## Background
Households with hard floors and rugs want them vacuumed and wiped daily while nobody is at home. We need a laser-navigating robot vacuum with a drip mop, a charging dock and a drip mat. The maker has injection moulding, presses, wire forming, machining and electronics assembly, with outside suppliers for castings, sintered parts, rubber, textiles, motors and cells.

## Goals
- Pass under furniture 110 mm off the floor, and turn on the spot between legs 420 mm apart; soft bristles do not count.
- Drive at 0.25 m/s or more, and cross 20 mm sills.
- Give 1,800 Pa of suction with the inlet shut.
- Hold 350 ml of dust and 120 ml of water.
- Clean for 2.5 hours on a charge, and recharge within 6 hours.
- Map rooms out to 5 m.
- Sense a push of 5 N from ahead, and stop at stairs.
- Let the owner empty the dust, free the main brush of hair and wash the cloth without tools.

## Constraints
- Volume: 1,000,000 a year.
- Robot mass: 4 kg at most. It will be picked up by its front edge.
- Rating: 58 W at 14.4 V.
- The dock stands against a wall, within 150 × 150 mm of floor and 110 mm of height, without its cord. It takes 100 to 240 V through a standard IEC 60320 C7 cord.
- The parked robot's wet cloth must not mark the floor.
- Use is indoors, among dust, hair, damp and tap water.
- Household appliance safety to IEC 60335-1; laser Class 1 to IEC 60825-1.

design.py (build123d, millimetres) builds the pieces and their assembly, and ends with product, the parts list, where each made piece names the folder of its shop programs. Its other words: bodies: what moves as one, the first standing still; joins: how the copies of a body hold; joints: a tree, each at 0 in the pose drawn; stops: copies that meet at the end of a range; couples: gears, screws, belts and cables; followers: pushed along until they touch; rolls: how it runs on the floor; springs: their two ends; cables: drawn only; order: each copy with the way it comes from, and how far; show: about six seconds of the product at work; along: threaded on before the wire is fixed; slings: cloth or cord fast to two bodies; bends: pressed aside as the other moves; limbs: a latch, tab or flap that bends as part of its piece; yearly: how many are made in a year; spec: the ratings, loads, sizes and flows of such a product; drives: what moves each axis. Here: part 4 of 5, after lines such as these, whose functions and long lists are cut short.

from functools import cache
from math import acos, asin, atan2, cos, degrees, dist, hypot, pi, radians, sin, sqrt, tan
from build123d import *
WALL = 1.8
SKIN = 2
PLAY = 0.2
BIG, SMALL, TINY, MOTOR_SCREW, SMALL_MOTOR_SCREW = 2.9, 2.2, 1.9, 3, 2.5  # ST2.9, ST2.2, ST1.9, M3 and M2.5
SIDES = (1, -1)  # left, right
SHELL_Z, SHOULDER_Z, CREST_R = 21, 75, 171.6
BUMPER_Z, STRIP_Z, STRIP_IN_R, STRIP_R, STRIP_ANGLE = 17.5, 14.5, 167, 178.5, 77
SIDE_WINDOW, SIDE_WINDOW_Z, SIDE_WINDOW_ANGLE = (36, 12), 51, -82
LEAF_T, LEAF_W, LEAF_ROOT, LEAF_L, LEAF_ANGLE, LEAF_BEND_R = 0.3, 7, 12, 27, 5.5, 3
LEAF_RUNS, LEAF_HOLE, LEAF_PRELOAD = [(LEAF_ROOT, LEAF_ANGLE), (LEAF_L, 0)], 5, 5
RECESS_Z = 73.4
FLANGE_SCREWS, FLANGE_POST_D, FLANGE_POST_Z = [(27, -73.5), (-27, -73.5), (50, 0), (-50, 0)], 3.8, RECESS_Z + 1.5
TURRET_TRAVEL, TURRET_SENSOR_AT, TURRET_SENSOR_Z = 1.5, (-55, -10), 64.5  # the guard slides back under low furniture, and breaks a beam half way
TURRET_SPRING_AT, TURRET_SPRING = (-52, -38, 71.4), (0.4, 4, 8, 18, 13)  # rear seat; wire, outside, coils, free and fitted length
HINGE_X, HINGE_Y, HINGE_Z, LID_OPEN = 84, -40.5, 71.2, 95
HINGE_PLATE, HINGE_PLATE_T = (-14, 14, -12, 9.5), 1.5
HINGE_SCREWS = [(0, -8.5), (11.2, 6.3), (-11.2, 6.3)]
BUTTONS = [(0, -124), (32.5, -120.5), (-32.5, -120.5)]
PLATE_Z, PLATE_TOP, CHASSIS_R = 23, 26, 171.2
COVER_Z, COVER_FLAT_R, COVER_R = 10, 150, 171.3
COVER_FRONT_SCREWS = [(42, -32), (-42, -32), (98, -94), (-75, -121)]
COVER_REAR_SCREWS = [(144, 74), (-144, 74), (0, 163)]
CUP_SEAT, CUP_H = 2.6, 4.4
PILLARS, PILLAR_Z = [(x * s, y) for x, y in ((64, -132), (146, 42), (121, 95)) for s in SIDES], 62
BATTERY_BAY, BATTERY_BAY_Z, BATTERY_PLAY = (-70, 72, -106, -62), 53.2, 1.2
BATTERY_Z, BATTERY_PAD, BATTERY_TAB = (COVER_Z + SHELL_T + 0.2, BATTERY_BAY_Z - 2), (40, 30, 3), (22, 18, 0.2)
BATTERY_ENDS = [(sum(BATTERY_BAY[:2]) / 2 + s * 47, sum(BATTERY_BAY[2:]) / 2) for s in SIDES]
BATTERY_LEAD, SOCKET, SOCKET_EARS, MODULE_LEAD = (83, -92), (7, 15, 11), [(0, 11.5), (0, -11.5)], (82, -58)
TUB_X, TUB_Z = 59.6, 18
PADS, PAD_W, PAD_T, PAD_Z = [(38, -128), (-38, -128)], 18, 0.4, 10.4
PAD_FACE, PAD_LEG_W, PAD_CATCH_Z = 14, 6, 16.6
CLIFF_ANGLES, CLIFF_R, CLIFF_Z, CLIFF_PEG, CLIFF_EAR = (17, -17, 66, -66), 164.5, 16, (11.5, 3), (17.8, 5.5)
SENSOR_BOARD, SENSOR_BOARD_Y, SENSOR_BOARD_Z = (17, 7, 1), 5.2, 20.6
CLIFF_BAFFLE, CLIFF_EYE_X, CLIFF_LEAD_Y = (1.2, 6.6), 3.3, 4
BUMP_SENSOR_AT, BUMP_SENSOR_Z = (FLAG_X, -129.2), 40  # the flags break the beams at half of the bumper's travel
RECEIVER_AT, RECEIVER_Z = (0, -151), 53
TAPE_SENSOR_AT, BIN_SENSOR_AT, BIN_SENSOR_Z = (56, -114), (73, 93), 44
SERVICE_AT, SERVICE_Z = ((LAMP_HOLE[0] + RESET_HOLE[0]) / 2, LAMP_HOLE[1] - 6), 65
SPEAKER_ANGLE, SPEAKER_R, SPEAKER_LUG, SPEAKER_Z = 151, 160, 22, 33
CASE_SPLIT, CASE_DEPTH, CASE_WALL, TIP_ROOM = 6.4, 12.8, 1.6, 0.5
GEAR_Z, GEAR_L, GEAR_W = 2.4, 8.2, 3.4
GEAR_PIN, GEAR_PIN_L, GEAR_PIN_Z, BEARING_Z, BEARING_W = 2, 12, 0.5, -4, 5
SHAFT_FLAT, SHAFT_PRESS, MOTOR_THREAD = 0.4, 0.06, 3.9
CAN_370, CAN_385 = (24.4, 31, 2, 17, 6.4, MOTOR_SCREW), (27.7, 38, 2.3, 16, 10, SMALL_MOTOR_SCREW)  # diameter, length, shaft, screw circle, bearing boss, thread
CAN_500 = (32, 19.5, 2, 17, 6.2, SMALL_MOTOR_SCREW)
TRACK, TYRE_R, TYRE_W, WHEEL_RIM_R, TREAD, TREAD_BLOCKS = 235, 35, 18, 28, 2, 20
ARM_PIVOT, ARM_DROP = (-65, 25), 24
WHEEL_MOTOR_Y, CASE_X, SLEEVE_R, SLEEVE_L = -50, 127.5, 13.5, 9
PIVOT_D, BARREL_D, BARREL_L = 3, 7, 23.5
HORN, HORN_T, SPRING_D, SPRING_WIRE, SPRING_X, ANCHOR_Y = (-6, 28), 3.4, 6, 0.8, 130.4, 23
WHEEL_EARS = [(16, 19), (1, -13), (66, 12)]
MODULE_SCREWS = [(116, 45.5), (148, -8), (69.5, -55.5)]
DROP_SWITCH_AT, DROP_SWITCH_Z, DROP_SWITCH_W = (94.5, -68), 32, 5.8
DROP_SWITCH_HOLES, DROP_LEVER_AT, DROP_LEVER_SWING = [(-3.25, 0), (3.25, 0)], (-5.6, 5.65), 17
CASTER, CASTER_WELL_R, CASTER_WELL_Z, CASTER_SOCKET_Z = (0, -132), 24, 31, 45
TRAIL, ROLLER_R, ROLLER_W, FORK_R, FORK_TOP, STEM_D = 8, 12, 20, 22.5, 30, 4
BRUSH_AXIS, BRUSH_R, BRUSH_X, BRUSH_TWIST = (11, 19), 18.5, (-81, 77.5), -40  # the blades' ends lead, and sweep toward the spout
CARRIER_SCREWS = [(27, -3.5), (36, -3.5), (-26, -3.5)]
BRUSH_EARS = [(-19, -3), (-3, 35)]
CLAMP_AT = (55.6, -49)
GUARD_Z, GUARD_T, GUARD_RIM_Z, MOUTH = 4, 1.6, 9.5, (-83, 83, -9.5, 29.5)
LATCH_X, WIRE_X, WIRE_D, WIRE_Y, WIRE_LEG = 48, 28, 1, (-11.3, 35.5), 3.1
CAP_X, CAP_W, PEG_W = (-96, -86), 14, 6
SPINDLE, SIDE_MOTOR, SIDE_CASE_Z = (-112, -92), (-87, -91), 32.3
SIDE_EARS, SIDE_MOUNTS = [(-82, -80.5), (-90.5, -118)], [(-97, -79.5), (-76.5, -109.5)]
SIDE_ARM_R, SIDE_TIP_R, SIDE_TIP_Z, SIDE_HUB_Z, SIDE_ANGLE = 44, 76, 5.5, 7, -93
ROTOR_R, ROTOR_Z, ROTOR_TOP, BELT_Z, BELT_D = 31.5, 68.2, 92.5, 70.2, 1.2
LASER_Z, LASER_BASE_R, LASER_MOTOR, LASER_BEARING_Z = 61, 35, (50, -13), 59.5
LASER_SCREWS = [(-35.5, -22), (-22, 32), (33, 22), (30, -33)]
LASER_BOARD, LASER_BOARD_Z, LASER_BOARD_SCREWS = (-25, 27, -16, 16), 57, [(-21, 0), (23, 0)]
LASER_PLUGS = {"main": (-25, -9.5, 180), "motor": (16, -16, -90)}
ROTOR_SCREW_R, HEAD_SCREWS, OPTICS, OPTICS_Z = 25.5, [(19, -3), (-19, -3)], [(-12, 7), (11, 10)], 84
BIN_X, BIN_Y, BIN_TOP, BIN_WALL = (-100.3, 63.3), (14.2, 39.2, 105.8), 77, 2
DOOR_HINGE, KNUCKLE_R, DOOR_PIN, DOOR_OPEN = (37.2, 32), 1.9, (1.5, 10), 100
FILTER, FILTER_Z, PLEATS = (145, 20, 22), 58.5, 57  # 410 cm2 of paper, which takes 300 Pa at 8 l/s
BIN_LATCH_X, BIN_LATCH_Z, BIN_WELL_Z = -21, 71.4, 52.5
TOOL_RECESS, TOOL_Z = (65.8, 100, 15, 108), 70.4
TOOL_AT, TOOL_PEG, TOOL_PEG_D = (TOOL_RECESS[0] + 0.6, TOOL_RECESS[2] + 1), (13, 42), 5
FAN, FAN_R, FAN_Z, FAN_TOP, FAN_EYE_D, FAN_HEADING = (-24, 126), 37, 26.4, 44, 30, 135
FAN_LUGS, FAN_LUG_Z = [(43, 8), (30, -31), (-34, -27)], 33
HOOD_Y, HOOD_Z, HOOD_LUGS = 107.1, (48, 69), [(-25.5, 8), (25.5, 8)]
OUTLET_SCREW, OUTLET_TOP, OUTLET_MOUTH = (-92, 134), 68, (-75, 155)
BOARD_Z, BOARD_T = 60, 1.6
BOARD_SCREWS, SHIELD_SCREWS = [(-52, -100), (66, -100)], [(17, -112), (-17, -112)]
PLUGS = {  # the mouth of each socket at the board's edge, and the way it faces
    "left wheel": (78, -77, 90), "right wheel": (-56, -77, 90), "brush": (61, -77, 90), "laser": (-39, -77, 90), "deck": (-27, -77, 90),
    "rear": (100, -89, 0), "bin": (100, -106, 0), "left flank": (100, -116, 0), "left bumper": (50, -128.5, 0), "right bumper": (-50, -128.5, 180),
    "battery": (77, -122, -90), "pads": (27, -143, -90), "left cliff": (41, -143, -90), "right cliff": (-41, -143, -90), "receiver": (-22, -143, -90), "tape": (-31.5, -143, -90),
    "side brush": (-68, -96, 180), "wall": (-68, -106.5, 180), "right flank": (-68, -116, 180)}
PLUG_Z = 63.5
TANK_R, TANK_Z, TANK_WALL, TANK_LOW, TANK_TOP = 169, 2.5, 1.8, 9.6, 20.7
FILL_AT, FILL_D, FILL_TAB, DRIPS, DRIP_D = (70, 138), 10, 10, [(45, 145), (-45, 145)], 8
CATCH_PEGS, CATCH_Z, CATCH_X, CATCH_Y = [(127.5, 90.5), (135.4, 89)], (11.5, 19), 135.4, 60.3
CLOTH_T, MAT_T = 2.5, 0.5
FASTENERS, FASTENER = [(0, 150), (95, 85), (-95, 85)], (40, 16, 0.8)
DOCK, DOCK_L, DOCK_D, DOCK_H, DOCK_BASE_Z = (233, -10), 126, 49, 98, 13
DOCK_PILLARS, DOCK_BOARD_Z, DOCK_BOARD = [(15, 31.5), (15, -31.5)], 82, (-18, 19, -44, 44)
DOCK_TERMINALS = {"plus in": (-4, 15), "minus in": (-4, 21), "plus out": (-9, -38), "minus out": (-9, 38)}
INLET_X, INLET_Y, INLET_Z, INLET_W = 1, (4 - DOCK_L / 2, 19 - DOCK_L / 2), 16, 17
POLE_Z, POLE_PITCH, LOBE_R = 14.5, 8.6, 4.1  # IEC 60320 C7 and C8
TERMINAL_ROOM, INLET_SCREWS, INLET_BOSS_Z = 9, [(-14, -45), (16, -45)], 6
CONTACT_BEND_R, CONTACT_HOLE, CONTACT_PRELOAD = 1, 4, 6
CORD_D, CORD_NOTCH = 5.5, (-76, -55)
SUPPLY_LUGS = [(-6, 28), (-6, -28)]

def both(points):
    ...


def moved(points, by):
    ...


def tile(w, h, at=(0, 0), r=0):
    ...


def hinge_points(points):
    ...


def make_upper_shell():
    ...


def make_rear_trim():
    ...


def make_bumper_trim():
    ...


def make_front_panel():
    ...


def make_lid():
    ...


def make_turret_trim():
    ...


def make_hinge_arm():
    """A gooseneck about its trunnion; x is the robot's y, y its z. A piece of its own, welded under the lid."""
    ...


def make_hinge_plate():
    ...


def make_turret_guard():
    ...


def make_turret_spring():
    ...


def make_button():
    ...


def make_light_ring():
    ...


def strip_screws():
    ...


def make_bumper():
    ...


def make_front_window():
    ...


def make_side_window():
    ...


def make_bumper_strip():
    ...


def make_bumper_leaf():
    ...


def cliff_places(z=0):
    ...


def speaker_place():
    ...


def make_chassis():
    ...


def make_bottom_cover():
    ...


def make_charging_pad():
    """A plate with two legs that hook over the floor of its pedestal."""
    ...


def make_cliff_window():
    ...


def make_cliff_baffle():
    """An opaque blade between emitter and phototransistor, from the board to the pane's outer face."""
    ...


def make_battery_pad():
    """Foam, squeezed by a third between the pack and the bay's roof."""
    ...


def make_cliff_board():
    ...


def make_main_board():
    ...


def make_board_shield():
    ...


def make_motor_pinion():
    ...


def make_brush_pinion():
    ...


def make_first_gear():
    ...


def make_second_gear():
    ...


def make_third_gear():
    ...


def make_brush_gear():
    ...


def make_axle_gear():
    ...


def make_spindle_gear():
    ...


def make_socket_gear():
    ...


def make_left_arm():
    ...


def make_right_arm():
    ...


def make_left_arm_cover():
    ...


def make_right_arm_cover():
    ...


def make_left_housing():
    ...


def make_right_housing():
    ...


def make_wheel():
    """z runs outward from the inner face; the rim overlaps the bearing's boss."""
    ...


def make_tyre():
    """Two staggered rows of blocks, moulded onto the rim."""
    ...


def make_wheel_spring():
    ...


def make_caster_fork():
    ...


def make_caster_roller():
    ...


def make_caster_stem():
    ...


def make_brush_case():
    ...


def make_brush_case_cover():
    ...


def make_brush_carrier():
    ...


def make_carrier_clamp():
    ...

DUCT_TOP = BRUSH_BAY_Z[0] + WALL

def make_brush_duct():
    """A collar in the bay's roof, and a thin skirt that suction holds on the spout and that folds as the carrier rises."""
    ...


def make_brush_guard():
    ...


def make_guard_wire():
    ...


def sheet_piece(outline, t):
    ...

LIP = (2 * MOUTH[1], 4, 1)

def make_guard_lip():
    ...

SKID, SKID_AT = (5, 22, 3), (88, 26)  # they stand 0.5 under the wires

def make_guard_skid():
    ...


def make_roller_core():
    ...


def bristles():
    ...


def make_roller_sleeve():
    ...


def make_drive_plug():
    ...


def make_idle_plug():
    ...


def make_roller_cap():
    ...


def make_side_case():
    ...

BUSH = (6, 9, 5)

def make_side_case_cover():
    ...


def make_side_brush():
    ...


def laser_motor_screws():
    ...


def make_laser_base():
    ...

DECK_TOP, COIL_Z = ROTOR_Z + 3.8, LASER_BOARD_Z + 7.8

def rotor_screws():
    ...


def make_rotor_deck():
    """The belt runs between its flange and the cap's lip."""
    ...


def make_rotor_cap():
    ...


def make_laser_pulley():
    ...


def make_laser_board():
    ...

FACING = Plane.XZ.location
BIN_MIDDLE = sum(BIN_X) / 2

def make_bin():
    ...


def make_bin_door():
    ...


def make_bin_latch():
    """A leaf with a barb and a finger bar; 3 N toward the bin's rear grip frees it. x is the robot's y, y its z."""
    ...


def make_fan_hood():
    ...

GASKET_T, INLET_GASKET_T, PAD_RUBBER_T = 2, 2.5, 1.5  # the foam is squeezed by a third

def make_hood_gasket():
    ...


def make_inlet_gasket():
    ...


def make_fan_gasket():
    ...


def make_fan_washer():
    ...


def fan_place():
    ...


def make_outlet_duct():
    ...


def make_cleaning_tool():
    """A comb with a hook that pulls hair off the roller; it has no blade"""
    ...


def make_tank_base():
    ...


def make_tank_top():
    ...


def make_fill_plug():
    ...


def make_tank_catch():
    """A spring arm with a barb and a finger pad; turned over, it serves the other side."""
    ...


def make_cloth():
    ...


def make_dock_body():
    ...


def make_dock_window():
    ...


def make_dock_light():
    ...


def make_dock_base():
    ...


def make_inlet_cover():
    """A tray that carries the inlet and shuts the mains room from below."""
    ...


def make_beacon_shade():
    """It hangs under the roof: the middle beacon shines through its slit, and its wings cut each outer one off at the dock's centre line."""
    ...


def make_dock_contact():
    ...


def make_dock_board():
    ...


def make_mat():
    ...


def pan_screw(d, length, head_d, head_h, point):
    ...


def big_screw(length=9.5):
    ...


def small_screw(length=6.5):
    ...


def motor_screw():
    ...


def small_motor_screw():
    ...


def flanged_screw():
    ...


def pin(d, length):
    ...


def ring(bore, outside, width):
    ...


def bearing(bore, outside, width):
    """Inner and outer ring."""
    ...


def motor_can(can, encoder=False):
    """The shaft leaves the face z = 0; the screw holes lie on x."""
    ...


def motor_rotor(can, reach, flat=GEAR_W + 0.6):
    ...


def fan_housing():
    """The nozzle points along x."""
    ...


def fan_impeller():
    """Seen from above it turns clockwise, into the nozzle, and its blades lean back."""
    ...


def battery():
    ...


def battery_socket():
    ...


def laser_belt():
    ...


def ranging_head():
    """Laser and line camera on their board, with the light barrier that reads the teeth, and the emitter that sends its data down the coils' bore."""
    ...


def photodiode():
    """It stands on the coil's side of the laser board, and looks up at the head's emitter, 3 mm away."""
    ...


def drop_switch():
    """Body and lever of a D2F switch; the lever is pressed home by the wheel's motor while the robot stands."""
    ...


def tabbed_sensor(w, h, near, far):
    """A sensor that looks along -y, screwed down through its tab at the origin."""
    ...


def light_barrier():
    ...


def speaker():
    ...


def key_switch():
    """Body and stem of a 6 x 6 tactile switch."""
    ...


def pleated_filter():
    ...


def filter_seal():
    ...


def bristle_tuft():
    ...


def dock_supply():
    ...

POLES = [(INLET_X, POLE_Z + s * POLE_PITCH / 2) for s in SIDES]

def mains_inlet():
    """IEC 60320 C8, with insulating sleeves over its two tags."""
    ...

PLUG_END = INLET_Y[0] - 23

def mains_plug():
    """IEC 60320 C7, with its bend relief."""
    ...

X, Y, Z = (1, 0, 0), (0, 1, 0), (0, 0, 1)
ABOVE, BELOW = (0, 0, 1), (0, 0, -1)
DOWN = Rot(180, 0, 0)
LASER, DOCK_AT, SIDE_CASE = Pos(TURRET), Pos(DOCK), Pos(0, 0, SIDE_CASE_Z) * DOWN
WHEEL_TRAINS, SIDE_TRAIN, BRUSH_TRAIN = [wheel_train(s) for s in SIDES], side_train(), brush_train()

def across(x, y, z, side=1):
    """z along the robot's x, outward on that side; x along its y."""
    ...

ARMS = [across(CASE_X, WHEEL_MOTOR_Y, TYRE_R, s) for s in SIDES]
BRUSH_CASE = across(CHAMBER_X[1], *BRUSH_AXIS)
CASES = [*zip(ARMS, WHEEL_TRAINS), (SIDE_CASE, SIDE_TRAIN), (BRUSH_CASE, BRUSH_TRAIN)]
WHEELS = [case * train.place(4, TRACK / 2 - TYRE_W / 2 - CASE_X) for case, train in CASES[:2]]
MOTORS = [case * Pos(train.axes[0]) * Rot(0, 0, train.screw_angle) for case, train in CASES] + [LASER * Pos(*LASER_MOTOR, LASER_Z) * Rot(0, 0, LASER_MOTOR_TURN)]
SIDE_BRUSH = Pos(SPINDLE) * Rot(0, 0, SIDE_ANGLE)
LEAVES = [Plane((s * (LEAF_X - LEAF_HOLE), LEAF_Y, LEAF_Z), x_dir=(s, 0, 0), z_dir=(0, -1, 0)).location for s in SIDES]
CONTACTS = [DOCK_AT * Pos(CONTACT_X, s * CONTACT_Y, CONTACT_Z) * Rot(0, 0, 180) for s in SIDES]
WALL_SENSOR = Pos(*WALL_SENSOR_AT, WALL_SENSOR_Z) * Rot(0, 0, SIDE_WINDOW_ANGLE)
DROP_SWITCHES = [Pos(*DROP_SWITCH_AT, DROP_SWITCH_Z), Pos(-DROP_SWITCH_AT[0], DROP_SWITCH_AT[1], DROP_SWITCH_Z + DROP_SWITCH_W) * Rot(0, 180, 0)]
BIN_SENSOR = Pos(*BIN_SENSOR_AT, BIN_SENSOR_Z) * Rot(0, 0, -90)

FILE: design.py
SERVICE = Pos(*SERVICE_AT, SERVICE_Z) * Rot(0, 0, 180)
SENSORS = [*[Pos(*p, BUMP_SENSOR_Z) for p in both([BUMP_SENSOR_AT])], Pos(*RECEIVER_AT, RECEIVER_Z), WALL_SENSOR, Pos(*TURRET_SENSOR_AT, TURRET_SENSOR_Z), Pos(*TAPE_SENSOR_AT, PLATE_TOP), BIN_SENSOR, SERVICE]
FILTER_AT = FACING * Pos(BIN_MIDDLE, FILTER_Z, BIN_WALL - BIN_Y[2])
BOARD_TOP = BOARD_Z + BOARD_T


def at(points, z, turn=Pos()):
    return [Pos(x, y, z) * turn for x, y in points]


def on_roller(x):
    return across(x, *BRUSH_AXIS) * Rot(0, 0, BRUSH_TRAIN.turns[-1])


def times(piece, places):
    return [place * piece for place in places]


if __name__ == "__main__":
    big, small = big_screw(), small_screw()
    wheel_bearing, socket_bearing, cap_bearing, rotor_bearing = bearing(8, 16, BEARING_W), bearing(12, 21, BEARING_W), bearing(3, 10, 4), bearing(20, 32, 7)
    key_body, key_stem = key_switch()
    switch_body, switch_lever = drop_switch()
    assembly = Compound(children=[
        Pos() * make_chassis(),  # Chassis-1
        Pos() * make_bottom_cover(),  # Bottom cover-1
        *times(big, at(COVER_FRONT_SCREWS, COVER_Z + CUP_SEAT, DOWN) + at(COVER_REAR_SCREWS, SHELL_Z + CUP_SEAT, DOWN)),  # Cover screw
        Pos() * make_upper_shell(),  # Upper shell-1
        *times(big, at(PILLARS, PILLAR_Z - SKIN, DOWN)),  # Shell screw
        Pos() * make_rear_trim(),  # Rear trim-1
        Pos() * make_front_panel(),  # Front panel-1
        Pos() * make_lid(),  # Lid-1
        *times(make_turret_trim(), [LASER, LASER * Rot(0, 0, 180)]),  # Turret trim
        *times(make_hinge_arm(), [across(s * HINGE_X, HINGE_Y, HINGE_Z) for s in SIDES]),  # Hinge arm
        *times(make_hinge_plate(), at(hinge_points([(0, 0)]), RECESS_Z)),  # Hinge plate
        *times(small, at(hinge_points(HINGE_SCREWS), RECESS_Z + HINGE_PLATE_T)),  # Hinge screw
        LASER * make_turret_guard(),  # Turret guard-1
        *times(flanged_screw(), at(FLANGE_SCREWS, FLANGE_POST_Z)),  # Turret screw
        Pos(TURRET_SPRING_AT) * Rot(90, 0, 0) * make_turret_spring(),  # Turret spring-1
        *times(make_button(), at(BUTTONS, 0)),  # Button
        Pos(BUTTONS[0]) * make_light_ring(),  # Light ring-1
        *times(key_body, at(BUTTONS, BOARD_TOP)),  # Key switch
        *times(key_stem, at(BUTTONS, BOARD_TOP)),  # Key stem

        Pos() * make_bumper(),  # Bumper-1
        Pos() * make_bumper_trim(),  # Bumper trim-1
        Pos() * make_bumper_strip(),  # Bumper strip-1
        *times(small, at(strip_screws(), BUMPER_Z - 1.3, DOWN)),  # Strip screw
        FACING * make_front_window(),  # Front window-1
        Rot(0, 0, SIDE_WINDOW_ANGLE) * FACING * make_side_window(),  # Side window-1
        *times(make_bumper_leaf(), LEAVES),  # Bumper leaf
        *times(small, [p * Pos(LEAF_HOLE, 0, LEAF_T) for p in LEAVES]),  # Leaf screw

        Pos(0, 0, BOARD_Z) * make_main_board(),  # Main board-1
        *times(small, at(BOARD_SCREWS, BOARD_TOP)),  # Board screw
        Pos() * make_board_shield(),  # Board shield-1
        *times(small_screw(9.5), at(SHIELD_SCREWS, BOARD_TOP + WALL)),  # Shield screw
        Pos() * battery(),  # Battery-1
        *times(sheet_piece(tile(*BATTERY_TAB[:2], r=2), BATTERY_TAB[2]), at(BATTERY_ENDS, BATTERY_Z[0] - BATTERY_TAB[2])),  # Battery tab
        *times(make_battery_pad(), at(BATTERY_ENDS, BATTERY_BAY_Z - BATTERY_PAD[2])),  # Battery pad
        Pos(BATTERY_LEAD) * battery_socket(),  # Battery socket-1
        *times(small, at(moved(SOCKET_EARS, BATTERY_LEAD), PLATE_TOP + WALL)),  # Socket screw
        *times(make_charging_pad(), at(PADS, PAD_Z, Rot(0, 0, 90))),  # Charging pad
        *times(make_cliff_window(), cliff_places()),  # Cliff window
        *times(make_cliff_baffle(), [p * across(-CLIFF_BAFFLE[0] / 2, SENSOR_BOARD_Y, (CLIFF_Z + SENSOR_BOARD_Z) / 2) for p in cliff_places()]),  # Cliff baffle
        *times(small, [p * Pos(*CLIFF_EAR, PLATE_Z - WALL) * DOWN for p in cliff_places()]),  # Cliff screw
        *times(make_cliff_board(), [p * Pos(0, SENSOR_BOARD_Y, SENSOR_BOARD_Z + SENSOR_BOARD[2]) * DOWN for p in cliff_places()]),  # Cliff board
        *times(light_barrier(), SENSORS[:2]),  # Bumper sensor
        SENSORS[2] * tabbed_sensor(24, 10, 4, 13),  # Dock receiver-1
        WALL_SENSOR * tabbed_sensor(10, 24, 4, 12),  # Wall sensor-1
        SENSORS[4] * light_barrier(),  # Turret sensor-1
        *times(tabbed_sensor(8, 8, 4, 8.5), SENSORS[5:7]),  # Hall sensor
        SERVICE * tabbed_sensor(22, 6, 3.5, 8.5),  # Reset key-1
        *times(small, [p * Pos(0, 0, WALL) for p in SENSORS]),  # Sensor screw
        speaker_place() * speaker(),  # Speaker-1
        *times(small, [speaker_place() * Pos(s * SPEAKER_LUG, 0, WALL) for s in SIDES]),  # Speaker screw

        Pos() * make_left_housing(),  # Left housing-1
        Pos() * make_right_housing(),  # Right housing-1
        *times(big, at(both(MODULE_SCREWS), PLATE_Z - SKIN, DOWN)),  # Module screw
        *times(pin(PIVOT_D, 32), [across(CASE_X - BARREL_L - 3.6, *ARM_PIVOT, s) for s in SIDES]),  # Pivot pin
        *times(switch_body, DROP_SWITCHES),  # Drop switch
        *times(switch_lever, DROP_SWITCHES),  # Drop lever
        *times(pan_screw(TINY, 9.5, 3.6, 1.6, 1.5), at(both(moved(DROP_SWITCH_HOLES[:1], DROP_SWITCH_AT)), DROP_SWITCH_Z + DROP_SWITCH_W)),  # Switch screw
        *times(make_wheel_spring(), [Pos(s * SPRING_X, ANCHOR_Y, TYRE_R + HORN[1]) * Rot(90, 0, 0) for s in SIDES]),  # Wheel spring
        ARMS[0] * make_left_arm(),  # Left arm-1
        ARMS[1] * make_right_arm(),  # Right arm-1
        ARMS[0] * make_left_arm_cover(),  # Left arm cover-1
        ARMS[1] * make_right_arm_cover(),  # Right arm cover-1
        *times(small, [arm * Pos(u, s * v, CASE_SPLIT + WALL) for arm, s in zip(ARMS, SIDES) for u, v in WHEEL_EARS]),  # Arm screw
        *times(motor_can(CAN_370, encoder=True), MOTORS[:2]),  # Wheel motor
        *times(motor_rotor(CAN_370, 6.2), [case * train.place(0) for case, train in CASES[:2]]),  # Wheel motor rotor
        *times(motor_screw(), [case * Pos(*p, WALL) for case, train in CASES[:3] for p in train.screws]),  # Motor screw
        *times(small_motor_screw(), [BRUSH_CASE * p for p in at(BRUSH_TRAIN.screws, WALL)] + [LASER * p for p in at(laser_motor_screws(), LASER_Z + SKIN)]),  # Small motor screw
        *times(make_motor_pinion(), [case * train.place(0, GEAR_Z - PLAY) for case, train in CASES[:3]]),  # Motor pinion
        *times(make_first_gear(), [case * train.place(1, GEAR_Z) for case, train in CASES[:3]]),  # First gear
        *times(make_second_gear(), [case * train.place(2, GEAR_Z + GEAR_L) * DOWN for case, train in CASES[:3]]),  # Second gear
        *times(make_third_gear(), [case * train.place(3, GEAR_Z) for case, train in CASES[:2]]),  # Third gear
        *times(pin(GEAR_PIN, GEAR_PIN_L), [case * Pos(*p, GEAR_PIN_Z) for case, train in CASES for p in train.axes[1:-1]]),  # Gear pin
        *times(make_axle_gear(), [case * train.place(4) for case, train in CASES[:2]]),  # Axle gear
        *times(wheel_bearing[0], [case * train.place(4, BEARING_Z) for case, train in CASES[:2]]),  # Wheel bearing inner
        *times(wheel_bearing[1], [case * train.place(4, BEARING_Z) for case, train in CASES[:2]]),  # Wheel bearing outer
        *times(make_wheel(), WHEELS),  # Wheel
        *times(make_tyre(), WHEELS),  # Tyre
        *times(big, [p * Pos(0, 0, 2.6) * DOWN for p in WHEELS]),  # Wheel screw

        Pos(CASTER) * make_caster_fork(),  # Caster fork-1
        Pos(CASTER) * make_caster_stem(),  # Caster stem-1
        across(0, CASTER[1] + TRAIL, ROLLER_R) * make_caster_roller(),  # Caster roller-1
        across(-14, CASTER[1] + TRAIL, ROLLER_R) * pin(2.5, 28),  # Caster axle-1

        Pos() * make_brush_carrier(),  # Brush carrier-1
        *times(make_carrier_clamp(), at(both([CLAMP_AT]), TUB_Z - WALL)),  # Carrier clamp
        *times(small, at(both([CLAMP_AT]), TUB_Z - WALL, DOWN)),  # Clamp screw
        Pos() * make_brush_duct(),  # Brush duct-1
        Pos(0, 0, DUCT_TOP) * make_inlet_gasket(),  # Inlet gasket-1
        BRUSH_CASE * make_brush_case(),  # Brush case-1
        BRUSH_CASE * make_brush_case_cover(),  # Brush case cover-1
        *times(small, [BRUSH_CASE * p for p in at(BRUSH_EARS, CASE_SPLIT + WALL) + at(CARRIER_SCREWS, WALL)]),  # Brush case screw
        MOTORS[3] * motor_can(CAN_385),  # Brush motor-1
        BRUSH_CASE * BRUSH_TRAIN.place(0) * motor_rotor(CAN_385, GEAR_Z + GEAR_L),  # Brush motor rotor-1
        BRUSH_CASE * BRUSH_TRAIN.place(0, GEAR_Z + GEAR_L - GEAR_W - 0.6) * make_brush_pinion(),  # Brush pinion-1
        BRUSH_CASE * BRUSH_TRAIN.place(1, GEAR_Z + GEAR_L) * DOWN * make_brush_gear(),  # Brush gear-1
        BRUSH_CASE * BRUSH_TRAIN.place(2) * make_socket_gear(),  # Socket gear-1
        BRUSH_CASE * Pos(0, 0, BEARING_Z) * socket_bearing[0],  # Socket bearing inner-1
        BRUSH_CASE * Pos(0, 0, BEARING_Z) * socket_bearing[1],  # Socket bearing outer-1
        on_roller(BRUSH_X[0]) * make_roller_core(),  # Roller core-1
        on_roller(BRUSH_X[0]) * make_roller_sleeve(),  # Roller sleeve-1
        *times(bristles(), [on_roller(BRUSH_X[0]) * Rot(0, 0, a) for a in (90, 270)]),  # Bristle row
        on_roller(BRUSH_X[1]) * make_drive_plug(),  # Drive plug-1
        on_roller(BRUSH_X[0]) * DOWN * make_idle_plug(),  # Idle plug-1
        on_roller(CAP_X[1] - 6) * pin(3, 16),  # Roller pin-1
        on_roller(CAP_X[1] - 6) * cap_bearing[0],  # Cap bearing inner-1
        on_roller(CAP_X[1] - 6) * cap_bearing[1],  # Cap bearing outer-1
        across(CAP_X[0], *BRUSH_AXIS) * make_roller_cap(),  # Roller cap-1
        Pos() * make_brush_guard(),  # Brush guard-1
        *times(make_guard_wire(), at(both([(WIRE_X, 0)]), 0)),  # Guard wire
        Pos(0, MOUTH[3] + LIP[1] / 2, GUARD_Z - LIP[2]) * make_guard_lip(),  # Guard lip-1
        *times(make_guard_skid(), at(both([SKID_AT]), GUARD_Z + 0.5 - SKID[2])),  # Guard skid

        SIDE_CASE * make_side_case(),  # Side case-1
        SIDE_CASE * make_side_case_cover(),  # Side case cover-1
        *times(small, at(SIDE_EARS, SIDE_CASE_Z - CASE_SPLIT - WALL, DOWN)),  # Side case screw
        *times(small_screw(13), at(SIDE_MOUNTS, SIDE_CASE_Z - CASE_SPLIT - WALL, DOWN)),  # Side mount screw
        MOTORS[2] * motor_can(CAN_370),  # Side motor-1
        SIDE_CASE * SIDE_TRAIN.place(0) * motor_rotor(CAN_370, 6.2),  # Side motor rotor-1
        SIDE_CASE * SIDE_TRAIN.place(3) * make_spindle_gear(),  # Spindle gear-1
        SIDE_CASE * SIDE_TRAIN.place(3, CASE_DEPTH - WALL) * ring(*BUSH),  # Spindle bush-1
        SIDE_BRUSH * make_side_brush(),  # Side brush-1
        *times(bristle_tuft(), [SIDE_BRUSH * Rot(0, 0, a) for a in (0, 120, 240)]),  # Bristle tuft
        Pos(*SPINDLE, SIDE_HUB_Z + 2.2) * DOWN * small,  # Side brush screw-1

        LASER * make_laser_base(),  # Laser base-1
        *times(small, [LASER * p for p in at(LASER_SCREWS, LASER_Z + SKIN)]),  # Laser screw
        LASER * Pos(0, 0, LASER_BOARD_Z) * DOWN * make_laser_board(),  # Laser board-1
        *times(small, [LASER * p for p in at(LASER_BOARD_SCREWS, LASER_BOARD_Z - BOARD_T, DOWN)]),  # Laser board screw
        LASER * Pos(0, 0, LASER_BOARD_Z) * ring(4, 14, 7),  # Fixed coil-1
        LASER * Pos(0, 0, LASER_BOARD_Z) * photodiode(),  # Photodiode-1
        LASER * Pos(0, 0, COIL_Z) * ring(4, 15.9, 7),  # Turning coil-1
        LASER * Pos(0, 0, LASER_BEARING_Z) * rotor_bearing[0],  # Rotor bearing inner-1
        LASER * Pos(0, 0, LASER_BEARING_Z) * rotor_bearing[1],  # Rotor bearing outer-1
        LASER * make_rotor_deck(),  # Rotor deck-1
        LASER * ranging_head(),  # Ranging head-1
        LASER * make_rotor_cap(),  # Rotor cap-1
        *times(small, [LASER * p for p in at(HEAD_SCREWS, DECK_TOP + 4 + WALL) + at(rotor_screws(), ROTOR_TOP - 8 + WALL)]),  # Rotor screw
        MOTORS[4] * motor_can(CAN_500),  # Laser motor-1
        LASER * Pos(*LASER_MOTOR, LASER_Z) * Rot(0, 0, 90) * motor_rotor(CAN_500, BELT_Z + 1 - LASER_Z, 5.5),  # Laser motor rotor-1
        LASER * Pos(*LASER_MOTOR, BELT_Z) * Rot(0, -90, 0) * make_laser_pulley(),  # Laser pulley-1
        LASER * Pos(0, 0, BELT_Z) * laser_belt(),  # Laser belt-1

        FACING * make_bin(),  # Bin-1
        FACING * make_bin_door(),  # Bin door-1
        *times(pin(*DOOR_PIN), [Pos(x - s * 0.1, *DOOR_HINGE) * Rot(0, -90 * s, 0) for s, x in zip((-1, 1), BIN_X)]),  # Door pin
        across(BIN_LATCH_X, 0, 0) * make_bin_latch(),  # Bin latch-1
        FILTER_AT * pleated_filter(),  # Filter-1
        FILTER_AT * Pos(0, 0, 1) * filter_seal(),  # Filter seal-1
        FACING * make_fan_hood(),  # Fan hood-1
        FACING * Pos(BIN_MIDDLE, sum(HOOD_Z) / 2, -BIN_Y[2] - GASKET_T) * make_hood_gasket(),  # Hood gasket-1
        Pos(*FAN, HOOD_Z[0] - 1.4) * make_fan_gasket(),  # Fan gasket-1
        fan_place() * fan_housing(),  # Fan-1
        fan_place() * fan_impeller(),  # Fan impeller-1
        *times(make_fan_washer(), at(moved(FAN_LUGS, FAN), FAN_LUG_Z - PAD_RUBBER_T)),  # Fan washer
        *times(small_screw(9.5), at(moved(FAN_LUGS, FAN), FAN_LUG_Z + WALL)),  # Fan screw
        Pos() * make_outlet_duct(),  # Outlet duct-1
        *times(small, at(moved(HOOD_LUGS, FAN), HOOD_Z[0] + 0.1 + WALL) + at([OUTLET_SCREW], OUTLET_TOP)),  # Duct screw
        Pos(*TOOL_AT, TOOL_Z) * make_cleaning_tool(),  # Cleaning tool-1

        Pos() * make_tank_base(),  # Tank base-1
        Pos() * make_tank_top(),  # Tank top-1
        Pos(*FILL_AT, TANK_TOP - 2) * make_fill_plug(),  # Fill plug-1
        *times(pin(DRIP_D, 5), at(DRIPS, TANK_Z - 0.5)),  # Drip plug
        *times(make_tank_catch(), [Pos(0, 0, sum(CATCH_Z) / 2) * Rot(0, a, 0) for a in (0, 180)]),  # Tank catch
        *times(sheet_piece(tile(*[v - PLAY for v in FASTENER[:2]], r=2), FASTENER[2]), at(FASTENERS, TANK_Z + 0.5 - FASTENER[2])),  # Cloth fastener
        Pos(0, 0, TANK_Z - CLOTH_T) * make_cloth(),  # Cloth-1

        DOCK_AT * make_dock_base(),  # Dock base-1
        DOCK_AT * make_dock_body(),  # Dock body-1
        DOCK_AT * make_dock_window(),  # Dock window-1
        DOCK_AT * make_dock_light(),  # Dock light-1
        DOCK_AT * make_beacon_shade(),  # Beacon shade-1
        DOCK_AT * Pos(0, 0, DOCK_BOARD_Z) * make_dock_board(),  # Dock board-1
        *times(big_screw(13), [DOCK_AT * p for p in at(DOCK_PILLARS, DOCK_BOARD_Z - SKIN, DOWN)]),  # Dock screw
        DOCK_AT * Pos(0, 0, DOCK_BASE_Z + 5) * dock_supply(),  # Dock supply-1
        *times(make_dock_contact(), CONTACTS),  # Dock contact
        *times(small, [DOCK_AT * p for p in at(SUPPLY_LUGS, DOCK_BASE_Z + 5 + WALL)]),  # Supply screw
        *times(small, [p * Pos(CONTACT_HOLE, 0) * DOWN for p in CONTACTS]),  # Contact screw
        DOCK_AT * mains_inlet(),  # Mains inlet-1
        DOCK_AT * make_inlet_cover(),  # Inlet cover-1
        *times(small, [DOCK_AT * p for p in at(INLET_SCREWS, INLET_BOSS_Z - WALL, DOWN)]),  # Inlet screw
        DOCK_AT * mains_plug(),  # Mains plug-1
        Pos() * make_mat(),  # Mat-1
    ])


# ---------------------------------------------------------------- cables
# Rails
#   14.4 V, 5 A: battery, through its protection, the socket, the fuse F1, the main switch Q1 and a shunt; its thermistor goes to U1, which reads the shunt and slows the fan above 58 W, and in the everyday programme slows fan and main brush to an average of 27 W for the whole robot. The middle key or the dock closes Q1 and the controller U1 holds it; open, it leaves 20 uA
#   5 V, 2 A: step-down converter U2 on 14.4 V, for processor module, laser and amplifier
#   3.3 V, 0.3 A: regulator U3 on 5 V, for controller, gyroscope, encoders, sensors and cliff emitters
#   20 V, 1.8 A: dock supply, through dock board, contacts and pads to the charger U8: 1.3 A up to 16.8 V, ahead of Q1 and without U1, so it wakes a flat pack
# Loads and inputs, each with the socket that its cable leaves
#   wheel motors: H-bridges U5 and U6, whose shunts limit them to the current for the motor's 13 mN m and so spare the gears in a jam, shorted windings as brake; Hall encoders and drop switches to U1: "left wheel", "right wheel"
#   brush motor and side motor: low-side switches Q3 and Q4, with shunts: "brush", "side brush"
#   fan: 14.4 V, speed command and tachometer from U1; speaker: amplifier U7: "rear"
#   laser motor and fixed coil: a switch and a full bridge on the laser board; the head answers by light: "laser"
#   cliff sensors: Q5 pulses their emitters, and U1 takes lit less dark, so glare or a broken lead reads as a drop: "left cliff", "right cliff", "left flank", "right flank"
#   bumper sensors, wall sensor, both eyes of the dock receiver: inputs of U1: "left bumper", "right bumper", "wall", "receiver"
#   turret sensor, reset key and its Wi-Fi lamp: "deck"; Hall sensors for magnetic tape, and for the filter's magnet, without which the fan stays off: "tape", "bin"
#   keys: inputs of U1, as is the gyroscope U4; every driver is off while U1 is held in reset by its watchdog. There is no stop button.
# Every lead is plugged into the main board before the upper shell goes on; the laser's waits in its well for the socket on the laser board.

RED_WIRE, BLACK_WIRE, HARNESS, CORD = "#b3261e plastic", "black plastic", "#4a4038 plastic", "#8d9089 plastic"


def port(place, point, way):
    """Where a cable leaves a part, and which way."""
    return (place * Pos(point)).position, (place * Pos(way)).position - place.position


def socket_port(place, x, y, facing, offset):
    return port(place * Pos(x, y) * Rot(0, 0, facing), (0, offset, 0), (1, 0, 0))


def plug(name, offset=0):
    return socket_port(Pos(0, 0, PLUG_Z), *PLUGS[name], offset)


def laser_plug(name, offset=0):
    return socket_port(LASER * Pos(0, 0, LASER_BOARD_Z - BOARD_T - 2), *LASER_PLUGS[name], offset)


def motor_tab(k, can, side, way):
    return port(MOTORS[k], (side * can[0] / 3, 0, -can[1] - 2), way)


def encoder(k):
    return port(MOTORS[k], (0, 0, -CAN_370[1] - 6), (0, 0, -1))


def cliff_port(k):
    return port(cliff_places()[k], (0, CLIFF_LEAD_Y, SENSOR_BOARD_Z + SENSOR_BOARD[2]), (0, 0, 1))


def dock_terminal(name):
    return port(DOCK_AT, (*DOCK_TERMINALS[name], DOCK_BOARD_Z), (0, 0, -1))


def lead(d, finish, start, between, end, end_on=None, on="chassis"):
    """A cable from one port to another; its far end may be on a body that moves."""
    points = [start[0], *map(Vector, between), end[0]]
    ways = [start[1], *[(b - a).normalized() + (c - b).normalized() for a, b, c in zip(points, points[1:], points[2:])], -end[1]]
    carriers = [on] * (len(points) - 1) + [end_on or on]
    return {"d": d, "finish": finish, "through": [[body, [round(v, 2) for v in p], [round(v, 2) for v in w.normalized()]] for body, p, w in zip(carriers, points, ways)]}


def pair(d, start, between, end, aside, **more):
    """A red and a black core side by side."""
    cores = [(colour, Vector(aside) * s * (d + 0.1) / 2) for colour, s in zip((RED_WIRE, BLACK_WIRE), SIDES)]
    return [lead(d, colour, (start[0] + step, start[1]), [Vector(p) + step for p in between], (end[0] + step, end[1]), **more) for colour, step in cores]


HERE, XH_PITCH, BATTERY_CORE_D, FAN_CORE_D, THERMISTOR_D = Pos(), 2.5, 1.7, 1.2, 1  # 22 and 24 AWG; the sockets are JST XH and PH
BATTERY_CORES = [(BATTERY_CORE_D, BLACK_WIRE)] * 2 + [(THERMISTOR_D, HARNESS)] + [(BATTERY_CORE_D, RED_WIRE)] * 2
BATTERY_WAY = [(77.5, -142.5, 54.5), (80, -136, 37), (82, -103, 47)]
FAN_CORES = [(-2, HARNESS), (1, RED_WIRE), (3, RED_WIRE), (5, BLACK_WIRE), (7, BLACK_WIRE)]  # each with its place in the socket
FAN_WAY = [(126.5, -84.5, 60), (149.5, -56, 57), (151, 0, 57), (156.5, 45.5, 56), (123.5, 77.5, 55), (97.5, 113.5, 50.5), (45, 124, 36)]
cables = [
    # battery: two cores a pole, each in a way of its own, and the thermistor's between them
    *[lead(d, colour, port(HERE, (BATTERY_BAY[1] - BATTERY_PLAY, BATTERY_LEAD[1] + k * BATTERY_CORE_D, 16), X), [], port(Pos(BATTERY_LEAD), (0, k * XH_PITCH, PLATE_Z + 2), BELOW))
      for k, (d, colour) in enumerate(BATTERY_CORES, -2)],
    *[lead(d, colour, plug("battery", k * XH_PITCH), [(x + k * BATTERY_CORE_D, y, z) for x, y, z in BATTERY_WAY], port(Pos(BATTERY_LEAD), (0, k * XH_PITCH, PLATE_Z + SOCKET[2]), ABOVE))
      for k, (d, colour) in enumerate(BATTERY_CORES, -2)],
    # wheel motors, encoders and drop switches
    lead(2.4, HARNESS, plug("left wheel", -2), [(81, -62, 56.5), (81, -52.5, 40)], encoder(0), "left arm"),
    lead(2.4, HARNESS, plug("right wheel", -2), [(-61, -64.5, 65.5), (-78, -60.5, 59), (-82.5, -51.5, 38.5)], encoder(1), "right arm"),
    lead(1.4, BLACK_WIRE, plug("left wheel", 6), [(76, -66, 63.5), (83, -59, 54.5), (80.5, -65, 40)], port(HERE, (DROP_SWITCH_AT[0] - 6.4, DROP_SWITCH_AT[1] + 1.5, DROP_SWITCH_Z + 3), (-1, 0, 0))),
    lead(1.4, BLACK_WIRE, plug("right wheel", 6), [(-68.5, -68, 61.5), (-81.5, -60.5, 53.5), (-82, -65, 38)], port(HERE, (6.4 - DROP_SWITCH_AT[0], DROP_SWITCH_AT[1] + 1.5, DROP_SWITCH_Z + 3), X)),
    # brush motors
    lead(1.6, RED_WIRE, plug("brush", 1), [(65, -67.5, 62), (74, -53, 56.5), (65, -27, 54.5), (36, -21, 51.5)], motor_tab(3, CAN_385, 1, BELOW), "brush carrier"),
    lead(1.6, BLACK_WIRE, plug("brush", -1), [(66.5, -68, 63.5), (74.5, -52, 59.5), (69.5, -29, 55.5), (47, -22.5, 59.5), (43.5, -14, 52.5)], motor_tab(3, CAN_385, -1, (1, 0, -0.1)), "brush carrier"),
    lead(1.2, RED_WIRE, plug("side brush", 1), [(-77, -62, 68)], motor_tab(2, CAN_370, 1, (0, -1, -0.5))),
    lead(1.2, BLACK_WIRE, plug("side brush", -1), [(-78.5, -99.5, 69), (-85.5, -86.5, 72.5)], motor_tab(2, CAN_370, -1, (0, -1, -0.5))),
    # laser: 5 V, and a bundle of three cores for the motor's speed, the coil's enable and the head's data
    *pair(1.1, plug("laser"), [(-43.5, -65.5, 62), (-48.5, -52, 56), (-39, -41, 53)], laser_plug("main"), Z),
    lead(1.6, HARNESS, plug("laser", -2), [(-41.5, -65, 60.5), (-46, -52, 55), (-38, -43, 53)], laser_plug("main", 2)),
    # the turning coil draws its power across the gap from the fixed one
    *pair(0.6, port(LASER, (0, 5, COIL_Z + 7), ABOVE), [], port(LASER, (0, 5, DECK_TOP + 4), BELOW), X, on="laser"),
    lead(1.2, RED_WIRE, laser_plug("motor", 0.6), [(22, -55, 47), (32.5, -55, 39)], motor_tab(4, CAN_500, -1, (0, 1, -0.5))),
    lead(1.2, BLACK_WIRE, laser_plug("motor", -0.6), [(20, -54, 46), (32.5, -40.5, 37)], motor_tab(4, CAN_500, 1, (0, 1, -0.5))),
    # fan: two cores a pole, and a bundle for its speed command and tachometer; speaker
    *[lead(FAN_CORE_D, colour, plug("rear", place), [(x, y, z + k * FAN_CORE_D) for x, y, z in FAN_WAY], port(Pos(FAN), (FAN_R, -4, FAN_Z + 6 + k * FAN_CORE_D), X))
      for k, (place, colour) in enumerate(FAN_CORES, -2)],
    *pair(0.9, plug("rear", -6), [(126, -88, 63), (149, -55, 62), (152, 0, 62), (157, 45, 61), (135.5, 86.5, 60), (100.5, 122.5, 56), (76, 120, 50)], port(speaker_place(), (0, 5, 20), Y), Z),
    # charging pads: the right one meets the dock's positive contact
    lead(1.6, BLACK_WIRE, plug("pads", -1), [(28, -150.5, 56.5), (35, -143, 42), (38, -135, 29)], port(Pos(PADS[0]), (0, 1 - PAD_W / 2, PAD_CATCH_Z + 2.5), ABOVE)),
    lead(1.6, RED_WIRE, plug("pads", 1), [(24.5, -154, 57), (8.5, -142.5, 45.5), (-25, -139.5, 43), (-37, -135, 30)], port(Pos(PADS[1]), (0, 1 - PAD_W / 2, PAD_CATCH_Z + 2.5), ABOVE)),
    # sensors
    lead(1.6, HARNESS, plug("left cliff"), [(42, -150.5, 59.5), (48.5, -148.5, 48)], cliff_port(0)),
    lead(1.6, HARNESS, plug("right cliff"), [(-42.5, -151, 59.5), (-47.5, -148.5, 47)], cliff_port(1)),
    lead(1.6, HARNESS, plug("left flank"), [(111, -111, 59.5), (123.5, -95, 52), (139, -76, 55.5), (146.5, -64, 46)], cliff_port(2)),
    lead(1.6, HARNESS, plug("right flank"), [(-100, -112, 60), (-123.5, -95, 52), (-139, -76, 55.5), (-146.5, -64, 46)], cliff_port(3)),
    lead(1.4, HARNESS, plug("left bumper"), [(57, -133, 63), (62, -141, 58), (74, -139, 46)], port(SENSORS[0], (-4, -6.5, 2), (-1, 0, 0))),
    lead(1.4, HARNESS, plug("right bumper"), [(-57, -133, 63), (-62, -141, 58), (-74, -139, 46)], port(SENSORS[1], (4, -6.5, 2), X)),
    lead(1.6, HARNESS, plug("wall"), [(-100, -106, 64), (-127, -87.5, 60.5), (-149, -56, 57.5)], port(WALL_SENSOR, (5, -8, 16), X)),
    lead(1.4, HARNESS, plug("receiver"), [(-22, -153, 61)], port(Pos(RECEIVER_AT), (-12, -8.5, RECEIVER_Z + 5), (-1, 0, 0))),
    lead(1.4, HARNESS, plug("tape"), [(-30, -151, 57), (-16, -144, 51), (20, -132, 50), (46, -121, 42)], port(SENSORS[5], (0, -6, 8), ABOVE)),
    lead(1.4, HARNESS, plug("bin"), [(124, -92, 58), (149.5, -57, 66), (151, 0, 66), (156.5, 45, 66), (128, 72, 62), (100, 88, 54)], port(BIN_SENSOR, (0, -4, 6), Y)),
    lead(1.2, HARNESS, plug("deck", 1), [(-33, -70.5, 64), (-47, -60, 63), (-61, -36, 63), (-65, -22, 65)], port(SENSORS[4], (-4, -6.5, 2), (-1, 0, 0))),
    lead(1.2, HARNESS, plug("deck", -1), [(-32, -70, 66), (-48, -61, 65.5), (-65, -40, 62), (-70, -14, 62)], port(SERVICE, (7, -3.5, 3), Y)),
    # dock: mains, 20 V and contacts
    lead(1.6, RED_WIRE, port(DOCK_AT, (INLET_X, INLET_Y[1] + 6, POLES[0][1]), (0, 1, 1)), [], port(DOCK_AT, (3, -24.5, DOCK_BASE_Z + 21), (0, -1, 0)), on="dock"),
    lead(1.6, BLACK_WIRE, port(DOCK_AT, (INLET_X - 2, INLET_Y[1] + 5, POLES[1][1]), (-0.5, 0.3, 1)), [(230, -46.5, 21)], port(DOCK_AT, (-3, -24.5, DOCK_BASE_Z + 21), (0, -1, 0)), on="dock"),
    lead(1.6, RED_WIRE, port(DOCK_AT, (*DOCK_TERMINALS["plus in"], DOCK_BASE_Z + 61), ABOVE), [], dock_terminal("plus in"), on="dock"),
    lead(1.6, BLACK_WIRE, port(DOCK_AT, (*DOCK_TERMINALS["minus in"], DOCK_BASE_Z + 61), ABOVE), [], dock_terminal("minus in"), on="dock"),
    lead(1.4, RED_WIRE, dock_terminal("plus out"), [(217, -45.5, 48), (217.5, -42.5, 9.5), (213.5, -46, 5)], port(CONTACTS[1], (0, 0, 0), (-1, 0, 0)), on="dock"),
    lead(1.4, BLACK_WIRE, dock_terminal("minus out"), [(216.5, 24.5, 42), (217, 22.5, 9), (214, 25, 4.5)], port(CONTACTS[0], (0, 0, 0), (-1, 0, 0)), on="dock"),
    # the mains cord loops on the floor, passes under the dock and climbs the wall to its socket
    lead(CORD_D, CORD, port(DOCK_AT, (INLET_X, PLUG_END, POLE_Z), (-0.7, -1, -0.3)),
         [(213, -102, 7), (190, -101, 3.5), (169, -94, 3.3), (158, -77, 3.3), (175, -59, 3), (203, -55.5, 3), (225, -37.5, 3), (257, -12, 3), (275, -3, 21), (270, 5, 70), (263, 8, 100),
          (262, 17, 119), (262, 43, 130), (262, 84, 150), (262, 134, 187), (262, 164, 233), (262, 179, 294)], port(HERE, (262, 180, 350), BELOW), on="dock"),
]

# ---------------------------------------------------------------- product

WHITE, GREY, BLACK, ORANGE, CREAM = "#e6e4df plastic", "#a9a9a4 plastic", "#1b1b1d plastic", "#e8431a plastic", "#ddd6b8 plastic"
SILVER, DARK, GEAR, RUBBER = "#8f8b86 paint", "#0c0e14 plastic", "#f1eee2 plastic", "black rubber"
MADE = [
    ("ABS", WHITE, ["Chassis", "Bottom cover", "Upper shell", "Front panel", "Lid", "Hinge arm", "Bumper", "Bin door", "Cleaning tool"]),
    ("acetal (POM)", WHITE, ["Caster fork", "Bin latch"]),
    ("acetal (POM)", GREY, ["Tank catch"]),
    ("PC-ABS", WHITE, ["Turret guard"]),
    ("PC", WHITE, ["Button", "Dock light"]),
    ("PC", "#55565a plastic", ["Light ring"]),
    ("ABS", SILVER, ["Rear trim", "Bumper trim", "Turret trim"]),
    ("ABS", CREAM, ["Bumper strip"]),
    ("PC", DARK, ["Front window", "Side window", "Cliff window"]),
    ("PC V0", DARK, ["Dock window"]),
    ("ABS", BLACK, ["Left arm", "Right arm", "Wheel", "Side case cover", "Brush case", "Brush case cover", "Laser base", "Fan hood", "Outlet duct", "Cliff baffle", "Beacon shade"]),
    ("PA6-GF30", BLACK, ["Left housing", "Right housing"]),  # they carry the springs' pull for good
    ("PA6", BLACK, ["Left arm cover", "Right arm cover"]),  # the acetal axle gears run in them
    ("acetal (POM)", BLACK, ["Side case"]),  # the nylon spindle gear runs in it
    ("ABS", GREY, ["Brush carrier", "Brush guard", "Roller cap"]),
    ("ABS", ORANGE, ["Rotor deck", "Rotor cap", "Roller core", "Drive plug", "Idle plug"]),
    ("acetal (POM)", ORANGE, ["Laser pulley"]),
    ("acetal (POM)", GEAR, ["Motor pinion", "Second gear", "Axle gear", "Brush pinion", "Socket gear", "Carrier clamp"]),
    ("PA6", GEAR, ["First gear", "Third gear", "Brush gear", "Spindle gear"]),
    ("PP", "#d9dcdc plastic", ["Board shield"]),
    ("PC", "clear", ["Bin"]),
    ("ABS", "#7f8fa0 plastic", ["Tank base", "Tank top"]),
    ("ABS V0", WHITE, ["Dock base", "Dock body", "Inlet cover"]),
    ("TPU", BLACK, ["Caster roller"]),
    ("TPU", ORANGE, ["Roller sleeve"]),
    ("TPU", CREAM, ["Side brush"]),
    ("TPU", RUBBER, ["Brush duct"]),  # a soft grade, 45 Shore A
    ("TPE", RUBBER, ["Tyre"]),
    ("rubber NR", RUBBER, ["Guard skid", "Fan washer"]),
    ("rubber EPDM", RUBBER, ["Guard lip"]),
    ("silicone", "grey rubber", ["Fill plug"]),
    ("foam", "black foam", ["Hood gasket", "Fan gasket", "Inlet gasket", "Battery pad"]),
    ("fabric", "grey fabric", ["Cloth"]),
    ("PET", "clear", ["Mat"]),
    ("stainless spring steel 301", "stainless steel", ["Bumper leaf"]),
    ("stainless steel 304", "stainless steel", ["Guard wire", "Hinge plate"]),
    ("spring steel", "zinc steel", ["Wheel spring", "Turret spring"]),
    ("cold-heading steel C10C", "zinc steel", ["Caster stem"]),
    ("brass C260", "nickel", ["Charging pad"]),
    ("phosphor bronze", "nickel", ["Dock contact"]),
    ("FR4", "green", ["Main board", "Cliff board", "Laser board", "Dock board"]),
]
STANDARD = {
    "TAPPING 2.9x9.5": ["Cover screw", "Shell screw", "Module screw", "Wheel screw"],
    "TAPPING 2.9x13": ["Dock screw"],
    "TAPPING 1.9x9.5": ["Switch screw"],
    "TAPPING 2.2x6.5": ["Hinge screw", "Inlet screw", "Strip screw", "Leaf screw", "Board screw", "Sensor screw", "Speaker screw", "Arm screw", "Clamp screw", "Brush case screw",
                        "Side case screw", "Side brush screw", "Laser screw", "Laser board screw", "Rotor screw", "Duct screw", "Supply screw", "Contact screw",
                        "Cliff screw", "Socket screw"],
    "TAPPING 2.2x9.5": ["Shield screw", "Fan screw"],
    "TAPPING 2.2x13": ["Side mount screw"],
    "ISO7045 M3x5": ["Motor screw"], "ISO7045 M2.5x5": ["Small motor screw"],  # set with thread-locking compound
    "ISO2338 2x12": ["Gear pin"], "ISO2338 3x16": ["Roller pin"],
    **{f"BEARING {size}": [f"{name} bearing inner", f"{name} bearing outer"] for name, size in (("Wheel", 688), ("Socket", 6801), ("Cap", 623), ("Rotor", 6804))},
}


def unit(name, material, finish, grams, **more):
    return {"bought": name, "material": material, "finish": finish, "grams": grams, **more}


def motor_pieces(piece, name, can, grams):
    tapped = [{"male": False, "d": can[5], "pitch": 0.5 if can[5] == MOTOR_SCREW else 0.45, "from": [s * can[3] / 2, 0, 0], "to": [s * can[3] / 2, 0, -MOTOR_THREAD]} for s in SIDES]
    return {piece: unit(name, "steel", "zinc steel", grams[0], threads=tapped), piece + " rotor": unit(name, "steel", "steel", grams[1])}


FAN_UNIT, KEY_UNIT = "brushless blower motor 14.4 V 36 W, 15000 rpm, 2000 Pa, with driver", "tactile switch 6 x 6 x 5, 12 V 50 mA"
SWITCH_UNIT = "lever microswitch D2F, 30 V 0.1 A"
FILTER_UNIT = "washable pleated filter E11, 145 x 20 x 22, with rim seal and magnet"
BATTERY_UNIT = "Li-ion battery pack 4S2P 18650, 14.4 V 5200 mAh, with protection, thermistor and pull tabs"
BARRIER_UNIT = "slotted light barrier 3.3 V, with lead"
pieces = {
    **{name: {"folder": name.lower().replace(" ", "_"), "material": material, "finish": finish} for material, finish, names in MADE for name in names},
    **{name: {"bought": size} for size, names in STANDARD.items() for name in names},
    **motor_pieces("Wheel motor", "DC motor 370, 12 V 4 W, 5000 rpm, 13 mN m peak, D shaft, with Hall encoder and socket", CAN_370, (42, 18)),
    **motor_pieces("Side motor", "DC motor 370, 12 V 2 W, 7000 rpm, D shaft", CAN_370, (35, 16)),
    **motor_pieces("Brush motor", "DC motor 385, 14.4 V 12 W, 8400 rpm, D shaft", CAN_385, (54, 26)),
    **motor_pieces("Laser motor", "DC motor 500, 5 V 0.5 W, 2400 rpm, D shaft", CAN_500, (31, 14)),
    "Fan": unit(FAN_UNIT, "PA6-GF30", BLACK, 120), "Fan impeller": unit(FAN_UNIT, "PA6-GF30", BLACK, 45),
    "Key switch": unit(KEY_UNIT, "PA6", BLACK, 0.2), "Key stem": unit(KEY_UNIT, "PA6", BLACK, 0.1),
    "Battery": unit(BATTERY_UNIT, "ABS", "#f0552d plastic", 420), "Battery tab": unit(BATTERY_UNIT, "PET", WHITE, 0.1),
    "Battery socket": unit("panel socket, 5 ways 2.5 mm, 3 A a way, with squeeze catch", "PA6", WHITE, 1.5),
    "Drop switch": unit(SWITCH_UNIT, "PBT-GF30", BLACK, 0.5), "Drop lever": unit(SWITCH_UNIT, "stainless steel 304", "stainless steel", 0.1),
    "Caster axle": unit("steel pin 2.5 x 28, one end knurled", "steel", "zinc steel", 1.1),
    "Pivot pin": unit("steel pin 3 x 32, one end knurled", "steel", "zinc steel", 1.8),
    "Door pin": unit("steel pin 1.5 x 10, one end knurled", "steel", "zinc steel", 0.14),
    "Turret screw": unit("washer-head tapping screw 2.2 x 6.5", "steel", "zinc steel", 0.3, threads=[{"male": True, "d": SMALL, "pitch": -0.8, "from": [0, 0, 0], "to": [0, 0, -6.5]}]),
    "Bumper sensor": unit(BARRIER_UNIT, "PC", BLACK, 1.5), "Turret sensor": unit(BARRIER_UNIT, "PC", BLACK, 1.5),
    "Hall sensor": unit("Hall sensor 3.3 V, with lead", "PA6", BLACK, 1),
    "Reset key": unit("pinhole key with pilot lamp 3.3 V, with lead", "PA6", BLACK, 1.5),
    "Photodiode": unit("PIN photodiode SFH 229 FA, 3 mm", "PC", DARK, 0.1),
    "Dock receiver": unit("twin infrared receiver module 38 kHz 3.3 V, with a divider between its eyes", "PC", DARK, 3),
    "Wall sensor": unit("infrared distance sensor 3.3 V", "PC", DARK, 4),
    "Speaker": unit("boxed speaker 8 ohm 1 W", "ABS", BLACK, 14),
    "Ranging head": unit("laser triangulation module 780 nm class 1, 6 m, 5 V 1 W", "PC", BLACK, 22),
    "Fixed coil": unit("ferrite pot coil 14 mm, 22 uH", "copper", "copper", 4), "Turning coil": unit("ferrite pot coil 16 mm, 22 uH", "copper", "copper", 5),
    "Laser belt": unit("round belt 1.2 mm, polyurethane, 196 long", "rubber", "#e8431a rubber", 0.3),  # stretched by 15 % on its pulleys
    "Spindle bush": unit("sintered bronze bush 6 x 9 x 5", "sintered bronze", "bronze", 1.2),
    "Bristle row": unit("nylon strip brush 10 mm", "PA6", BLACK, 3),
    "Bristle tuft": unit("nylon bristle tuft 3 mm", "PA6", "#6f6450 plastic", 0.3, flexible=True),
    "Filter": unit(FILTER_UNIT, "paper", "white paper", 16), "Filter seal": unit(FILTER_UNIT, "silicone", "grey rubber", 2.8),
    "Cloth fastener": unit("hook-and-loop fastener 40 x 16, low profile", "PA6", WHITE, 0.4),
    "Drip plug": unit("fibre wick 8 x 5", "felt", "white felt", 0.1),
    "Dock supply": unit("encapsulated power supply 100-240 V to 20 V 1.8 A, class II, with fuse", "PBT-GF30 V0", BLACK, 130),
    "Mains inlet": unit("appliance inlet IEC 60320 C8, 250 V 2.5 A", "PBT-GF30 V0", WHITE, 4),
    "Mains plug": unit("mains cord 2 x 0.75 with IEC 60320 C7 plug", "PVC", "#8d9089 plastic", 14),
}
for name in ("Bumper leaf", "Dock contact", "Charging pad"):
    pieces[name]["flexible"] = True


def copies(name, *numbers):
    return [f"{name}-{n}" for n in numbers]


def first(name, count):
    return copies(name, *range(1, count + 1))


def one(*names):
    return [f"{name}-1" for name in names]


def joined(how, host, guests):
    return [[guest, host, how] for guest in guests]


def hinge(name, on, point, axis, **more):
    return {"name": name, "type": "hinge", "on": on, "moves": name, "at": list(point), "axis": list(axis), **more}


AWAY = 420
BIN_LIFT, TONGUE_LIFT, FINGER_SWING = 100, 4, 2.6


def put(names, way=None, travel=100, **more):
    return {"put": [names] if isinstance(names, str) else names, **({"from": list(way), "travel": travel} if way else {}), **more}


def group(name, *steps):
    return {"group": name, "steps": list(steps)}


def opposite(way):
    return tuple(-v for v in way)


bodies = {
    "chassis": [],
    "lid": one("Lid", "Turret trim") + first("Hinge arm", 2),
    "bumper": one("Bumper", "Bumper trim", "Bumper strip", "Front window", "Side window") + first("Strip screw", 8),
    **{f"key {n}": copies("Button", n) + copies("Key stem", n) for n in (1, 2, 3)},
    "turret guard": one("Turret guard"),
    "bin": one("Bin", "Filter", "Filter seal"),
    "bin door": one("Bin door", "Bin latch") + first("Door pin", 2),
    "caster": one("Caster fork", "Caster stem", "Caster axle"),
    "caster roller": one("Caster roller"),
    "brush carrier": one("Brush carrier", "Brush case", "Brush case cover", "Brush motor", "Socket bearing outer", "Cap bearing outer", "Roller cap", "Brush guard", "Guard lip")
    + first("Brush case screw", 5) + first("Small motor screw", 2) + copies("Gear pin", 9) + first("Guard wire", 2) + first("Guard skid", 2),
    "main brush": one("Socket gear", "Socket bearing inner", "Roller core", "Roller sleeve", "Drive plug", "Idle plug", "Roller pin", "Cap bearing inner") + first("Bristle row", 2),
    "side brush": one("Spindle gear", "Side brush", "Side brush screw") + first("Bristle tuft", 3),
    "laser": one("Rotor deck", "Rotor cap", "Ranging head", "Turning coil", "Rotor bearing inner") + first("Rotor screw", 5),
    "laser motor": one("Laser motor rotor", "Laser pulley"),
    "fan": one("Fan impeller"),
    "mat": one("Mat"),
    "dock": one("Dock base", "Dock body", "Dock window", "Dock light", "Beacon shade", "Dock board", "Dock supply", "Mains inlet", "Inlet cover", "Mains plug")
    + [copy for name in ("Dock screw", "Dock contact", "Supply screw", "Contact screw", "Inlet screw") for copy in first(name, 2)],
}
